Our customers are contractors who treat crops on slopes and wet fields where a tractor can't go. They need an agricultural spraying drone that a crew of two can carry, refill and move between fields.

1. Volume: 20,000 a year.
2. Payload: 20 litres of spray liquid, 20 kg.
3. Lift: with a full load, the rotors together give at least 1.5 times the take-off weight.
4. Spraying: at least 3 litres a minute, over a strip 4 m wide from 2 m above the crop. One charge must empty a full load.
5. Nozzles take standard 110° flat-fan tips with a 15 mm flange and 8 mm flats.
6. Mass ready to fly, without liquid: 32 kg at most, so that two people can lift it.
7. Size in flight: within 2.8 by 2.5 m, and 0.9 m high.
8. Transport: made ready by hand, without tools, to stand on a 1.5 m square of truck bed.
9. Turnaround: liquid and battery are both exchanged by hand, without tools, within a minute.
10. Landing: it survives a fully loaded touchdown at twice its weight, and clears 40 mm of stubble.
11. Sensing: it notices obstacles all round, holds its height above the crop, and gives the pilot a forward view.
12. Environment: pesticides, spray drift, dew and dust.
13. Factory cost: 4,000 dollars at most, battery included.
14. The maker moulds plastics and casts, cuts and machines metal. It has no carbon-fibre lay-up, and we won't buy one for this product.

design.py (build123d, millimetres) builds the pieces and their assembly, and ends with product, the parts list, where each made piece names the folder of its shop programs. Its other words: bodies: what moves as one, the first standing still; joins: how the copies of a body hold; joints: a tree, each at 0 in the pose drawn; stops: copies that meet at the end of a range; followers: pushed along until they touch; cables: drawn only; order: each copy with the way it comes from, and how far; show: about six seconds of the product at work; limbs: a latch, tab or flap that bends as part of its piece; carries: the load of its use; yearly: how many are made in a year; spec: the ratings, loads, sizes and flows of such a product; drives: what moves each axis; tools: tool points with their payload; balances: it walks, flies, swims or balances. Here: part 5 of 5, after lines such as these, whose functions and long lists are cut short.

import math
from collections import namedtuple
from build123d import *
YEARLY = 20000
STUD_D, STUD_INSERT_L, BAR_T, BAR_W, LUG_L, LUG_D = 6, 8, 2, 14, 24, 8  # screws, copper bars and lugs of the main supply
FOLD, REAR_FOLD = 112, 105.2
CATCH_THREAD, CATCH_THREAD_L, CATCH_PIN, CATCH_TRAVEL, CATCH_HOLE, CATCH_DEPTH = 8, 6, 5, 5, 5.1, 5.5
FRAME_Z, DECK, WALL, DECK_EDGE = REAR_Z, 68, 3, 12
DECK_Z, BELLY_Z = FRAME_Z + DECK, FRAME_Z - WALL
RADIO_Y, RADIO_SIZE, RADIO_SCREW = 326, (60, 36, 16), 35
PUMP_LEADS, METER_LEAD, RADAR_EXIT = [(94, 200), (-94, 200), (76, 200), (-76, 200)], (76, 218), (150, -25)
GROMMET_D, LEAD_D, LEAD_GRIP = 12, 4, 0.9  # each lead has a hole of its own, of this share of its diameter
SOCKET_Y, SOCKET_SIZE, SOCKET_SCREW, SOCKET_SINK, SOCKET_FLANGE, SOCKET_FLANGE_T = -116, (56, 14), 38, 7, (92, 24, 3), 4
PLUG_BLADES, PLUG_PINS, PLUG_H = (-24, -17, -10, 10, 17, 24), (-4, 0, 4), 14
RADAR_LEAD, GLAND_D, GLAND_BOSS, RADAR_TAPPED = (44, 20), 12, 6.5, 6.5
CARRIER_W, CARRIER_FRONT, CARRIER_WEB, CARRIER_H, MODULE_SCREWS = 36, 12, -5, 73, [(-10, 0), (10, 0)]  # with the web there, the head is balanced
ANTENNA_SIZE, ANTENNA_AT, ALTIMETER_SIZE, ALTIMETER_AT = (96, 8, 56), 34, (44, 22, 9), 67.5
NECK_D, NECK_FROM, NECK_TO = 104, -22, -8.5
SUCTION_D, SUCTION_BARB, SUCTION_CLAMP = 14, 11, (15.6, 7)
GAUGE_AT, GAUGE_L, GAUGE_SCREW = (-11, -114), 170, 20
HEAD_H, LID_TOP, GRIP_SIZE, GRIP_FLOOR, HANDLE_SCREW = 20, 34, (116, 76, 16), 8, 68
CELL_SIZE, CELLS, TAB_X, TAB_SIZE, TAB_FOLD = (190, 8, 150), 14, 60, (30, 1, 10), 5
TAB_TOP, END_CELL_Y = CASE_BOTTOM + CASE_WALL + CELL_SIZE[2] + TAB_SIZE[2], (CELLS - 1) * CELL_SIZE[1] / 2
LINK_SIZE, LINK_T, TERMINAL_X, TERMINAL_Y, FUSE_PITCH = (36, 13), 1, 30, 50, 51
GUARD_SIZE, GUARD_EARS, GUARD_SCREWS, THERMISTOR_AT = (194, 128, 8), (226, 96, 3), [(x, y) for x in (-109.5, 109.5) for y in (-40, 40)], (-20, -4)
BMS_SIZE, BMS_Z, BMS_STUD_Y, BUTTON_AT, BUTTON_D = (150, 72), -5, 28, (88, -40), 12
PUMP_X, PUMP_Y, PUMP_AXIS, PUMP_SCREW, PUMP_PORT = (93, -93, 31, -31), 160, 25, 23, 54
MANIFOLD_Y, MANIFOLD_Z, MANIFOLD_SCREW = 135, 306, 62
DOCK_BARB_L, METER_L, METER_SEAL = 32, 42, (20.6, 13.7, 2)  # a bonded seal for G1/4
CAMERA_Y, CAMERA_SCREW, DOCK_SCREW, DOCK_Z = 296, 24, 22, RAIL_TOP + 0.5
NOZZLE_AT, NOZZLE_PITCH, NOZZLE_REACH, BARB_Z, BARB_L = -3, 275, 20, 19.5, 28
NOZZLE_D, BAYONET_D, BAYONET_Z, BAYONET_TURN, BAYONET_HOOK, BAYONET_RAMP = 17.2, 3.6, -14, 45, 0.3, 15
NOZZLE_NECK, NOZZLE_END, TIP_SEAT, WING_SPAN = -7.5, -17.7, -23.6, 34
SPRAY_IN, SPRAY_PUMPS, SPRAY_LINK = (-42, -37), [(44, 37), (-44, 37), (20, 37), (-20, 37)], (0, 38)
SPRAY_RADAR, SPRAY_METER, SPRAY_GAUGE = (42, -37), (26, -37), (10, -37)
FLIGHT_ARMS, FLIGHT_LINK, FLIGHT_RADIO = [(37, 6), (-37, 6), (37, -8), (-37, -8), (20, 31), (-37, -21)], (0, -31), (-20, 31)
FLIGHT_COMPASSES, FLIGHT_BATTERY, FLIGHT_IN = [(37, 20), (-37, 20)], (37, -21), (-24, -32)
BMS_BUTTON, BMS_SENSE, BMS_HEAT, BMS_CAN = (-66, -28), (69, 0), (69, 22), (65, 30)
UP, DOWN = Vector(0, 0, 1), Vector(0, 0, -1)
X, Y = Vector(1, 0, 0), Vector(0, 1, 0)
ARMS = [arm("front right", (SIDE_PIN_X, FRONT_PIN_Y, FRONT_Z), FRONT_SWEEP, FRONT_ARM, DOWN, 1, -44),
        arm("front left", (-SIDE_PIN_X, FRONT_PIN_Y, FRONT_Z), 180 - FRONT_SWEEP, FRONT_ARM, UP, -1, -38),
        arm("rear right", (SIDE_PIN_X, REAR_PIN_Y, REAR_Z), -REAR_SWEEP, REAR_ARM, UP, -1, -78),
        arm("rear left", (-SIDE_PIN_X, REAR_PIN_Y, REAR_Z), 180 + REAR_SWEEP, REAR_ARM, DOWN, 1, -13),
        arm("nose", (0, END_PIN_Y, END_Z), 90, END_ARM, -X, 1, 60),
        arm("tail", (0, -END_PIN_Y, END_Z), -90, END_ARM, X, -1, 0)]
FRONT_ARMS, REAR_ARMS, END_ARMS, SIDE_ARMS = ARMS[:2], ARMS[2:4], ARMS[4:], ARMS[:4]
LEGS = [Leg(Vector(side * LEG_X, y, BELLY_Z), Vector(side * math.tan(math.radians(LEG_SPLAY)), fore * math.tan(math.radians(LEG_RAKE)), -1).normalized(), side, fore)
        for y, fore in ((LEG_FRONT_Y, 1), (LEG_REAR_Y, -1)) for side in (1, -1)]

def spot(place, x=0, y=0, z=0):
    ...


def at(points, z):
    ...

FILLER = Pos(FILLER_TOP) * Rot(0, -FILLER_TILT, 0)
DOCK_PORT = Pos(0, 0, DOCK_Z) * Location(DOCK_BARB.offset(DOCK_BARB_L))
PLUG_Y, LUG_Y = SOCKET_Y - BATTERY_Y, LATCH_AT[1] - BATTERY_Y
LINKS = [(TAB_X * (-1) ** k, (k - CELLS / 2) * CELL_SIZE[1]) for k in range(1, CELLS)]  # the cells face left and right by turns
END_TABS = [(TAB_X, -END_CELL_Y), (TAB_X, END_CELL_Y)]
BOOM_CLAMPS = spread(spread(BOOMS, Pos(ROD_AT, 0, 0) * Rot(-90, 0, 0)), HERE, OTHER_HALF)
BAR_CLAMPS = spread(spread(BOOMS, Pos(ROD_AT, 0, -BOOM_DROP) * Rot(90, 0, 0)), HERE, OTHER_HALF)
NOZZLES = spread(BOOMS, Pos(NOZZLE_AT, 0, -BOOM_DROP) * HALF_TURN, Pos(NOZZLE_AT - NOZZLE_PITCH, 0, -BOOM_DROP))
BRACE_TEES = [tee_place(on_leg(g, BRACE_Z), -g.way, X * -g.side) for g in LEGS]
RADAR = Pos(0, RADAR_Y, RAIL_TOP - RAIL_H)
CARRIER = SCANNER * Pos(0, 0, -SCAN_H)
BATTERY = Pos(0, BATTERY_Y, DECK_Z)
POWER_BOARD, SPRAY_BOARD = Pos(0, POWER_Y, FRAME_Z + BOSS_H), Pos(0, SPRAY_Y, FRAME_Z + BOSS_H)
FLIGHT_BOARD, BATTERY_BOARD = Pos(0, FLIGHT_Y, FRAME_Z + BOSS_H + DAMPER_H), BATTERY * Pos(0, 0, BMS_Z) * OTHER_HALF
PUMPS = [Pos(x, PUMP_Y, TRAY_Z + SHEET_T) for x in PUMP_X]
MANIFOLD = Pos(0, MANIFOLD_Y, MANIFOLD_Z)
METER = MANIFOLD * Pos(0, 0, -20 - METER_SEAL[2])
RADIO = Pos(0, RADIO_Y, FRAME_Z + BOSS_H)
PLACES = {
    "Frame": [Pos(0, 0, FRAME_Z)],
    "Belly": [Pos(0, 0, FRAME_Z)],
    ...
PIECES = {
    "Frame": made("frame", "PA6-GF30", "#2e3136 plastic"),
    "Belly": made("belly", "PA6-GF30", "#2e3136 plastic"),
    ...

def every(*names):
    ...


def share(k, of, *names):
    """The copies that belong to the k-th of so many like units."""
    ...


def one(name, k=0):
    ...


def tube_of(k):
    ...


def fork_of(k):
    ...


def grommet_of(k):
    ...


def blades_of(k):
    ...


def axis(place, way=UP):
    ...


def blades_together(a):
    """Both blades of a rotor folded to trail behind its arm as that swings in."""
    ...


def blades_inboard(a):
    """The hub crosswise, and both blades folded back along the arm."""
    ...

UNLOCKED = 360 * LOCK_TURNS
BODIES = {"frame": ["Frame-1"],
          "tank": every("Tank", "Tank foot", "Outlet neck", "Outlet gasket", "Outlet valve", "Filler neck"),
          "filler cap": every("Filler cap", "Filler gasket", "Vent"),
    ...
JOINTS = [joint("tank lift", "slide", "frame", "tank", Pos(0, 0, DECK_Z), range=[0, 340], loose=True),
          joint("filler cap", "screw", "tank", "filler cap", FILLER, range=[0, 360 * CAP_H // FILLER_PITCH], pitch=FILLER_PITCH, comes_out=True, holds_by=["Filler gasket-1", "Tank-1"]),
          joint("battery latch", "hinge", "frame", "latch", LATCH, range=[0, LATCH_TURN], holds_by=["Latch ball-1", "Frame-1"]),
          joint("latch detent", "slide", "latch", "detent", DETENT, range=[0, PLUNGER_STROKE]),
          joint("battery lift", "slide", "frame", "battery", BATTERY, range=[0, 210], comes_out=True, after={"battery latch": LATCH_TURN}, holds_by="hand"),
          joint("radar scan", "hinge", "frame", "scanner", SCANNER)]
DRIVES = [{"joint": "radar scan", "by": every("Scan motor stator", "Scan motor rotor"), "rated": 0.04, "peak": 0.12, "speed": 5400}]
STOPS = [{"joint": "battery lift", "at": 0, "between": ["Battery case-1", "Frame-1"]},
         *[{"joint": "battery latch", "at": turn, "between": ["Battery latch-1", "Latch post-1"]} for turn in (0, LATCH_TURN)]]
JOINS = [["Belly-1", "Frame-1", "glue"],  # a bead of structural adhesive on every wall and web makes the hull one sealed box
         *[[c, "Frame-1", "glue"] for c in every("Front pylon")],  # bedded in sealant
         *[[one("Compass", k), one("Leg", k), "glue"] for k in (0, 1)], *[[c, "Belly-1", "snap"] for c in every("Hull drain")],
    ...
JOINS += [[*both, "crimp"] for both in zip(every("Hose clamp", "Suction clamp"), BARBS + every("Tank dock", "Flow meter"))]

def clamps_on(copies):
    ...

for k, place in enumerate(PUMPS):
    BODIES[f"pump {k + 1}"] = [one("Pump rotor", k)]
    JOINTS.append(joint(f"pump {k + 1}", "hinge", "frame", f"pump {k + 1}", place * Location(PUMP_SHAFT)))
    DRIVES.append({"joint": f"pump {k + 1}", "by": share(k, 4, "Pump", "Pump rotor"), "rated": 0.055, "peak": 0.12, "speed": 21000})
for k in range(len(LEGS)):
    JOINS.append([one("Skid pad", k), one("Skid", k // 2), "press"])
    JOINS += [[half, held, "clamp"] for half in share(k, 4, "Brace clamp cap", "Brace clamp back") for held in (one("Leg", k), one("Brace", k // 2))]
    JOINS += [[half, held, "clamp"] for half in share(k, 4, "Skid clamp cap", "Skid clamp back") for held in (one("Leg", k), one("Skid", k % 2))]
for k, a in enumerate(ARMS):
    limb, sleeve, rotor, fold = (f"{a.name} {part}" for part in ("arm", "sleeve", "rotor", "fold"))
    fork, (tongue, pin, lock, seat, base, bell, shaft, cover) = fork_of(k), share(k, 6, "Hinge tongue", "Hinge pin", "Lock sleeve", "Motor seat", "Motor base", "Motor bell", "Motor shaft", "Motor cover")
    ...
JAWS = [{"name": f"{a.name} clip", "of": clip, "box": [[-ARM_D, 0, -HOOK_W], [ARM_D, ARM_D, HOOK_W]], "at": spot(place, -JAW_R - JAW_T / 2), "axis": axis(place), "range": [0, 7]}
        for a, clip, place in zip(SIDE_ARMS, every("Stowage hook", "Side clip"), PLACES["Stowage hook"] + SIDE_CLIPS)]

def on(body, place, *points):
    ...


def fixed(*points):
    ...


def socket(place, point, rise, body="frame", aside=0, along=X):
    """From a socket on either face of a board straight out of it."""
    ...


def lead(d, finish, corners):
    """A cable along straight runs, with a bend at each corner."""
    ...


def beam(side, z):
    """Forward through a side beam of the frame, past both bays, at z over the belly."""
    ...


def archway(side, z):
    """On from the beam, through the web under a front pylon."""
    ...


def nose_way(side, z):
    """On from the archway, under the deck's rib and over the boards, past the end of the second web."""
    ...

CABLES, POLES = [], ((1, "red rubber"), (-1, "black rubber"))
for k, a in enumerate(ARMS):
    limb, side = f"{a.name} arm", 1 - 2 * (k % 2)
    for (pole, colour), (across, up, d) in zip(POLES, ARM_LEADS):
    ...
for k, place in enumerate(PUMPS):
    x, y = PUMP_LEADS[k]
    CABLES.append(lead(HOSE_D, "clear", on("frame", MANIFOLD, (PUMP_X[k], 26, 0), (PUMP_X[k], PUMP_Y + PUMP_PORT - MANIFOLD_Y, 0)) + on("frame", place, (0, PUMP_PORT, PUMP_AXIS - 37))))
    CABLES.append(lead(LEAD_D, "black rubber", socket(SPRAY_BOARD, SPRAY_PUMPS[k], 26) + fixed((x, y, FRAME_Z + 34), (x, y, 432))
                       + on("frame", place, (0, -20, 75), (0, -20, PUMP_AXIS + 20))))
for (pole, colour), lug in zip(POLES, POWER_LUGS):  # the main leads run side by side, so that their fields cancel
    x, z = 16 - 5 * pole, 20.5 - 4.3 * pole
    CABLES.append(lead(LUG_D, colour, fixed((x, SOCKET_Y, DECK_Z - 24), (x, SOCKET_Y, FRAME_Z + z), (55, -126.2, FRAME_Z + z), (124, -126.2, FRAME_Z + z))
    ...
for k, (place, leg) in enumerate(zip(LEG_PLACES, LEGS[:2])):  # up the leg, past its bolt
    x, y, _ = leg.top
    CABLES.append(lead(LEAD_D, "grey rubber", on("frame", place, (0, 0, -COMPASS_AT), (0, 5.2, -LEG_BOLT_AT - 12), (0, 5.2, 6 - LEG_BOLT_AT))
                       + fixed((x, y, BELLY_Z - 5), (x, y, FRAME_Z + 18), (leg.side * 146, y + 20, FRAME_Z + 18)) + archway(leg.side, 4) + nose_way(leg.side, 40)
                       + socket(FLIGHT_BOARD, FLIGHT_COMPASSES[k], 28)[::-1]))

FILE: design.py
SENSE_X, HEAD_LEAD = -BMS_SIZE[0] / 2 - 6, (CARRIER_W / 2 + 2, CARRIER_WEB + ANTENNA_SIZE[1] / 2)
TAPS = [(*END_TABS[0], TAB_TOP + BAR_T), *at(LINKS, TAB_TOP + LINK_T), *[(x, END_CELL_Y, TAB_TOP + BAR_T) for x in (TAB_X, TAB_X - 6)]]  # the last feeds the board
CABLES += [
    lead(2, "black rubber", socket(BATTERY_BOARD, BMS_BUTTON, -10, "battery") + on("battery", BATTERY, (70, 45, 16), (BUTTON_AT[0], 45, 16), (*BUTTON_AT, 6), (*BUTTON_AT, LID_TOP - 16))),
    *[lead(1, "white plastic", socket(BATTERY_BOARD, BMS_SENSE, -10, "battery", row, Y)
           + on("battery", BATTERY, (SENSE_X, row, BMS_Z + 10), (SENSE_X, row, TAB_TOP + 12), (x, row, TAB_TOP + 12), (x, y, TAB_TOP + 8), (x, y, z)))
      for row, (x, y, z) in zip(range(1 - len(TAPS), len(TAPS), 2), TAPS)],
    lead(1.4, "black rubber", socket(BATTERY_BOARD, BMS_HEAT, -10, "battery")  # to a cell's thermistor
         + on("battery", BATTERY, (SENSE_X, BMS_HEAT[1], BMS_Z + 10), (SENSE_X, BMS_HEAT[1], TAB_TOP + 9), (*THERMISTOR_AT, TAB_TOP + 9), (*THERMISTOR_AT, TAB_TOP - TAB_SIZE[2]))),
    lead(3, "grey rubber", socket(BATTERY_BOARD, BMS_CAN, -26, "battery") + on("battery", BATTERY, (-55, 55, 23), (0, PLUG_Y, 27), (0, PLUG_Y, PLUG_H))),
    lead(3, "grey rubber", fixed((0, SOCKET_Y, DECK_Z - 24), (0, SOCKET_Y, FRAME_Z + 34), (50, -102, FRAME_Z + 34), (138, -102, FRAME_Z + 26)) + beam(1, 26)[-1:]
         + archway(1, 7) + nose_way(1, 32) + socket(FLIGHT_BOARD, FLIGHT_BATTERY, 22)[::-1]),
    lead(4, "grey rubber", socket(SPRAY_BOARD, SPRAY_LINK, 22) + socket(FLIGHT_BOARD, FLIGHT_LINK, 20)[::-1]),
    lead(3, "grey rubber", socket(FLIGHT_BOARD, FLIGHT_RADIO, 18) + on("frame", RADIO, (-12, -30, 7), (-12, -RADIO_SIZE[1] / 2, 7))),
    lead(LEAD_D, "black rubber", on("frame", RADIO, (0, -RADIO_SIZE[1] / 2, 7), (0, CAMERA_Y - RADIO_Y, 7)) + fixed((0, CAMERA_Y, BELLY_Z - 2))),
    lead(LEAD_D, "black rubber", socket(SPRAY_BOARD, SPRAY_METER, 30) + nose_way(1, 38)[1:] + fixed((*METER_LEAD, FRAME_Z + 38), (*METER_LEAD, 436), (62, 204, 410), (62, 204, 271))
         + on("frame", METER, (50, 0, -13), (22, 0, -13))),
    lead(LEAD_D, "black rubber", socket(SPRAY_BOARD, SPRAY_GAUGE, 30) + archway(-1, 10)[::-1] + beam(-1, 10)[-1:]
         + fixed((-138, -102, FRAME_Z + 10), (-50, -102, FRAME_Z + 18), (*GAUGE_AT, FRAME_Z + 18), (*GAUGE_AT, BELLY_Z - 2))),
    lead(LEAD_D, "black rubber", socket(SPRAY_BOARD, SPRAY_RADAR, 22) + archway(1, 20)[::-1]
         + fixed((*RADAR_EXIT, 486), (*RADAR_EXIT, 440), (165, 16, 400), (200, 32, 230), (190, 28, 186), (115, 28, 186))
         + on("frame", RADAR, (*RADAR_LEAD, 44), (*RADAR_LEAD, -2), (*RADAR_LEAD, -21), (18.2, 8.3, -10))),
    lead(3, "black rubber", on("scanner", CARRIER, (*HEAD_LEAD, 0), (*HEAD_LEAD, ANTENNA_SIZE[2] / 2 - ANTENNA_AT))),  # from the slip ring's turning side
    lead(2, "black rubber", on("scanner", CARRIER, (-32, HEAD_LEAD[1], -ANTENNA_AT - ANTENNA_SIZE[2] / 2), (-32, HEAD_LEAD[1], -ALTIMETER_AT), (-ALTIMETER_SIZE[0] / 2, HEAD_LEAD[1], -ALTIMETER_AT))),
    lead(SUCTION_D, "clear", on("frame", DOCK_PORT, (0, 0, 0), (0, 0, 18)) + fixed((0, MANIFOLD_Y, 204)) + on("frame", METER, (0, 0, -METER_L))),
]


# ---------------------------------------------------------------- order of assembly

def put(copies, way=None, travel=40):
    return {"put": [copies] if isinstance(copies, str) else copies, **({"from": way, "travel": travel} if way is not None else {})}


def group(name, steps, way, travel):
    return [{"group": name, "steps": steps}, put(f"@{name}", way, travel)]


def each_along(copies, travel=40):
    """Screws, nuts and clamp halves, each along its own z."""
    return [put(c, axis(PLACES[c.rpartition("-")[0]][int(c.rpartition("-")[2]) - 1]), travel) for c in copies]


def hinge_steps(k, way):
    place = ARMS[k].hinge
    catch = [put(share(k % 2, 2, "Index plunger", "Index pin"), axis(place))] if ARMS[k] in END_ARMS else []
    return group(f"{ARMS[k].name} hinge", [put(one("Hinge tongue", k)), *each_along(share(k, 6, "Hinge bush")), put(fork_of(k), axis(place, -X), 60),
                                           put(one("Hinge pin", k), axis(place), 50), *catch, put(grommet_of(k), axis(place, -X))], way, 70)


def arm_steps(k):
    a, out = ARMS[k], axis(ARMS[k].level, X)
    mine = lambda *names: share(k, 6, *names)
    bearings = mine("Bearing outer ring", "Bearing inner ring")
    # The shaft's head stands on the anvil, and a sleeve on the inner ring presses the upper bearing up to the bell's hub
    bell = [put(mine("Motor bell")), put(mine("Magnet ring"), DOWN), put(mine("Motor shaft"), UP, 60), put(bearings[1::2], DOWN)]
    # The ram guides the shaft by its head into the lower bearing, whose inner ring stands on a tube; the upper bearing only slides into its seat
    motor = [put(mine("Motor base")), put(mine("Phase grommet"), UP), put(mine("Cover gasket"), DOWN),
             put(bearings[::2], DOWN), put(mine("Stator"), UP), put(mine("Motor seat"), DOWN), put(mine("Motor screw"), UP),
             put(mine("Bearing spring"), UP), *group(f"{a.name} bell", bell, UP, 50),
             put(mine("Circlip"), DOWN, 80)]
    cover = [put(mine("Motor cover")), put(mine("Lamp lens") + (share(k, 2, "Aerial") if a in FRONT_ARMS else []), DOWN)]
    threaded_on = mine("Lock sleeve") + (share(k, 4, "Hose clip") if a in SIDE_ARMS else []) + mine("Arm seal")
    return [put(tube_of(k), out, 60), *each_along(mine("Cross pin"), 50), *[put(c, out, a.length + 40) for c in threaded_on],
            *group(f"{a.name} motor", motor, out, 100), put(mine("Seat screw"), DOWN), *each_along(mine("Seat rivet")), put(mine("Thermal pad"), DOWN),
            put(mine("ESC board"), DOWN, 60), put(mine("ESC screw"), DOWN), *group(f"{a.name} cover", cover, DOWN, 80), put(mine("Cover screw"), DOWN, 80)]


def boom_steps(k):
    mine, out = lambda *names: share(k, 4, *names), axis(ARMS[k].level, X)
    bar = [put(mine("Crossbar")), put(mine("Nozzle body")[0], out), put(mine("Nozzle body")[1], -out),
           *[put(mine(name), DOWN) for name in ("Nozzle gasket", "Drip valve")]]
    for cap, tip, place in zip(mine("Nozzle cap"), mine("Spray tip"), NOZZLES[2 * k:]):
        fitted, offered = group(f"{cap} with its tip", [put(cap), put(tip, UP)], DOWN, 40)
        bar += [fitted, offered | {"turn": {"at": place.position, "axis": UP, "angle": -BAYONET_TURN}}]
    bar += [*each_along(mine("Bar clamp")[:1]), put(mine("Drop rod"), axis(BAR_CLAMPS[2 * k + 1])),
            *each_along(mine("Bar clamp")[1:] + mine("Bar screw", "Hose tee", "Tee screw") + clamps_on(mine("Hose tee", "Nozzle body")))]
    return [put(mine("Pod grommet"), UP), *group(f"{ARMS[k].name} pod", [put(mine("Arm pod")), put(mine("Satellite antenna"), DOWN)], UP, 30), *each_along(mine("Boom clamp")[:1]),
            *group(f"{ARMS[k].name} boom", bar, axis(BOOM_CLAMPS[2 * k + 1]), 50), *each_along(mine("Boom clamp")[1:] + mine("Boom screw"))]


def propeller_steps(k):
    mine = lambda *names: share(k, 6, *names)
    stack = (mine("Blade washer")[::2], blades_of(k), mine("Blade bush"), mine("Blade washer")[1::2], mine("Hub top plate"), mine("Blade spring"), mine("Blade bolt"))
    return [*group(f"{ARMS[k].name} propeller", [put(mine("Hub plate")), *[put(layer, UP) for layer in stack], put(mine("Blade nut"), DOWN)], UP, 40), put(mine("Hub screw"), UP)]


CELL_STEPS = [put("Cell-1"), *[put(c, Y) for c in every("Cell")[1:]], *each_along(every("Cell pad"))]
# With the lid off, everything in the battery is joined from above
BATTERY_STEPS = [put("Battery case-1"), *group("cells", CELL_STEPS, UP, 240), *group("guard", [put("Cell guard-1"), put(every("Guard insert"), UP, 60)], UP, 80),
                 put("Connector gasket-2", UP), put("Battery plug-1", UP), put(every("Battery screw")[:-4], UP),
                 *[put(every(*names), UP, 70) for names in (("Cell link", "Cell terminal", "Plus bar"), ("Main fuse",), ("Fuse screw", "Battery board"),
                                                            ("Battery board screw", "Minus bar", "Return bar"), ("Terminal screw", "Gap pad", "Lid gasket"))],
                 put(every("Battery bumper")[:4], DOWN),
                 *group("lid", [put("Battery lid-1"), put(every("Battery handle", "Power button"), UP), put(every("Handle washer"), DOWN), put(every("Handle screw"), DOWN)], UP, 50),
                 put(every("Lid washer"), UP), put(every("Battery screw")[-4:], UP), put(every("Battery bumper")[4:], UP)]
ORDER = [put("Frame-1"), put("Connector gasket-1", UP), put("Battery socket-1", UP), put(every("Socket screw"), UP), put(every("Tank pad", "Stowage hook"), UP),
         put(every("Hook screw"), UP), put(every("Latch insert", "Latch post", "Pylon sleeve"), UP)]
for k, a in enumerate(FRONT_ARMS):
    ORDER += group(f"{a.name} pylon", [put(one("Front pylon", k)), *hinge_steps(k, axis(a.level, X)), *each_along(share(k, 5, "Fork screw"))], UP, 30)
ORDER += [put(every("Pylon bolt"), UP, 100), put(every("Backing plate"), DOWN, 80), put(every("Pylon nut"), DOWN, 80),
          *hinge_steps(2, DOWN), *hinge_steps(3, DOWN), *hinge_steps(4, Y), *hinge_steps(5, -Y), *each_along(every("Fork screw")[4:8]),
          *group("belly", [put("Belly-1"), put(every("Flange insert", "Hull drain"), DOWN), put(every("Lug insert", "Grommet"), UP), put(every("Leg socket"), DOWN),
                           put(every("Flange washer"), DOWN, 70), put(every("Flange bolt"), DOWN, 70)], DOWN, 60),
          put(every("Frame screw") + every("Fork screw")[8:], DOWN, 100),
          *group("pumps", [put("Pump tray-1"), *[put(share(k, 4, "Pump", "Pump rotor"), UP, 130) for k in range(len(PUMPS))], put("Manifold-1", DOWN),
                           put(every("Pump screw")[:8], DOWN, 70), put(every("Pump screw")[8:], UP, 120), put("Meter seal-1", DOWN), put("Flow meter-1", DOWN),
                           *each_along([*clamps_on(every("Pump", "Manifold")), "Suction clamp-2"], 80)], DOWN, 30),
          put(every("Camera", "Level gauge", "Side clip"), DOWN), put(every("Belly screw"), DOWN, 220),
          *[put(one("Leg", k), g.way, 60) for k, g in enumerate(LEGS)], *[put(c, g.way, 140) for c, g in zip(every("Compass"), LEGS)],
          *each_along(every("Leg bolt", "Leg nut", "Brace clamp back")[:-3] + ["Brace clamp back-3"]),
          *[put(one("Brace", k), axis(BRACE_TEES[2 * k])) for k in range(2)],
          *each_along(every("Brace clamp back")[1::2] + every("Brace clamp cap", "Brace screw", "Skid clamp back", "Skid clamp cap")),
          put(every("Skid"), Y, 520), *each_along(every("Skid screw", "Skid pad"), 60),
          *group("radar", [put("Radar base-1"),
                           *group("scanner", [put(every("Scan motor stator", "Scan motor rotor")), put("Antenna carrier-1", DOWN), put(every("Carrier screw")[:2], DOWN, 60),
                                              put(every("Radar antenna", "Height radar"), Y), put(every("Carrier screw")[2:], -Y)], DOWN, 30),
                           put(every("Sealing washer"), UP), put(every("Scan motor screw", "Radar gland"), UP), put("Radome seal-1", DOWN, 110), put("Radome-1", DOWN, 110), put("Radar rail-1", UP),
                           put(every("Radar screw", "Dock nut"), UP), put("Tank dock-1", UP), put(every("Dock screw"), UP), *each_along(["Suction clamp-1"])], DOWN, 40),
          put(every("Rail bolt"), DOWN, 60), put(every("Rail nut"), UP)]
ORDER += [step for k in range(len(ARMS)) for step in arm_steps(k)] + [step for k in range(len(SIDE_ARMS)) for step in boom_steps(k)]
# The boards go in, and come out for service, through the hatches
ORDER += [put(every("Power board", "Spray board", "Radio link") + every("Board damper")[:4], UP, 90), put(every("Flight board", "Cable lug"), UP, 90),
          put(every("Board damper")[4:] + every("Lug screw"), UP, 90),
          put(every("Board screw", "Damper screw"), UP, 90), put(every("Nose gasket", "Rear gasket"), UP), put(every("Nose cover", "Rear cover"), UP), put(every("Hatch screw"), UP),
          *group("tank", [put("Tank-1"), put(every("Tank foot", "Outlet neck"), DOWN), put("Outlet gasket-1", DOWN), put("Outlet valve-1", DOWN), put("Filler neck-1", axis(FILLER)),
                          *group("cap", [put("Filler cap-1"), put("Vent-1", axis(FILLER)), put("Filler gasket-1", -axis(FILLER))], axis(FILLER), 30)], UP, 450),
          *group("battery", BATTERY_STEPS, UP, 260),
          *[put(c, UP, 80) for c in every("Battery latch", "Latch washer", "Latch bolt")], put(every("Latch plunger", "Latch ball"), UP)]
ORDER += [step for k in range(len(ARMS)) for step in propeller_steps(k)]


def spraying(turns):
    return {d["joint"]: 360 * turns for d in DRIVES}


SHOW_TURNS = 7
PARKED = {name: value for a in SIDE_ARMS for name, value in (*blades_together(a).items(), (f"{a.name} sleeve", UNLOCKED))}
PARKED |= {name: value for a in END_ARMS for name, value in (*blades_inboard(a).items(), (f"{a.name} sleeve", UNLOCKED), (f"{a.name} catch", CATCH_TRAVEL))}
PARKED |= {f"{a.name} rotor": 360 * SHOW_TURNS + PARKED[f"{a.name} rotor"] % 360 for a in ARMS}


product = {
    "name": "Six-rotor crop-spraying drone, 20 litres",
    "yearly": YEARLY,
    "pieces": PIECES,
    "bodies": BODIES,
    "joins": JOINS,
    "joints": JOINTS,
    "stops": STOPS,
    "drives": DRIVES,
    "limbs": JAWS,

    "followers": [{"joint": jaw["name"], "between": [jaw["name"], tube_of(k)], "toward": -1} for k, jaw in enumerate(JAWS)]
    + [{"joint": "latch detent", "between": ["Latch ball-1", "Frame-1"], "toward": -1}],
    "balances": True,
    "tools": [{"on": "Tank-1", "at": [0, 0, 490], "payload_kg": 20}],
    "carries": [{"on": ["Tank-1"], "newtons": 196}],
    # Supply rails
    #   51.8 V, 120 A hovering, 280 A peak: 14 cells linked in series, a slow 250 A fuse, the switch on the battery board, copper bars, plug and socket,
    #     two 16 mm2 silicone leads, the power board. That has a 60 A fuse for each arm, 10 A for the spray board and 2 A for the flight board.
    #     The battery board reads each link and a thermistor, and reports to the flight board or a charger over isolated CAN.
    #     The power button works its switch, and so stops every drive.
    #   The spray board gives each pump 51.8 V through a 2 A fuse. 12 V there: one converter for the radar, one for scan motor, meter and gauge, behind resettable fuses.
    #   12 V on the flight board: one converter for the radio link and its camera, one for controller and compasses, backed up through a diode by the spray board's.
    #   5 V and 3.3 V: regulators on the flight board and on each ESC board.
    # Motors and sensors
    #   Each rotor: three phase leads from its ESC board, which measures the current and trips at 66 A. It has no brake or encoder.
    #     A 12 AWG pair from the power board and a CAN lead from the flight board are plugged at both ends.
    #   Each pump: a three-core lead from the spray board. Radar, flow meter, level gauge: one lead each, to the spray board.
    #     The radar's goes on through the scan motor's slip ring to the antenna, and from there to the height radar.
    #   Satellite receivers: a CAN lead to the ESC board of their arm. Compasses: a CAN lead up their leg to the flight board.
    #   Radio link: one lead to the flight board, the camera's video lead, and coax to both aerials.
    # Liquid: dock, suction hose, flow meter, manifold, four pumps, a hose along each side arm, a tee, two nozzles.
    "cables": CABLES,
    "order": ORDER,
    "show": [{"light": True, "seconds": 0.2}, {"move": spraying(SHOW_TURNS), "seconds": 4, "steady": True}, {"move": PARKED, "seconds": 0.9},
             *[{"move": {f"{a.name} fold": folded - short for a in arms}, "seconds": seconds}
               for arms, folded in ((REAR_ARMS, REAR_FOLD), (FRONT_ARMS, FOLD)) for short, seconds in ((5, 0.7), (0, 0.2))],
             {"move": {f"{a.name} fold": FOLD for a in END_ARMS}, "seconds": 0.6}, {"move": {f"{a.name} catch": 0 for a in END_ARMS}, "seconds": 0.1}],
    # 21.1 kg of aircraft and 6.4 kg of battery, with the tank empty
    "spec": {"grams": 27500, "volts": 51.8, "watts": 6200,
             "loads": [{"on": one("Motor seat", k), "newtons": 132, "way": UP} for k in (0, 2, 4, 5)],  # 13.5 kg of thrust a rotor
             "flows": [{"of": "water", "bar": 0, "in": spot(FILLER, z=NECK_FROM), "out": spot(DOCK_PORT, z=-2), "bore": 6},
                       {"of": "water", "bar": 0, "in": spot(METER, z=-34), "out": spot(MANIFOLD, PUMP_X[0], 24), "bore": 3},
                       {"of": "water", "bar": 4, "in": spot(NOZZLES[0], BARB_L - 1, 0, BARB_Z), "out": spot(NOZZLES[0], z=TIP_SEAT - 4), "bore": 2.5}]},
}
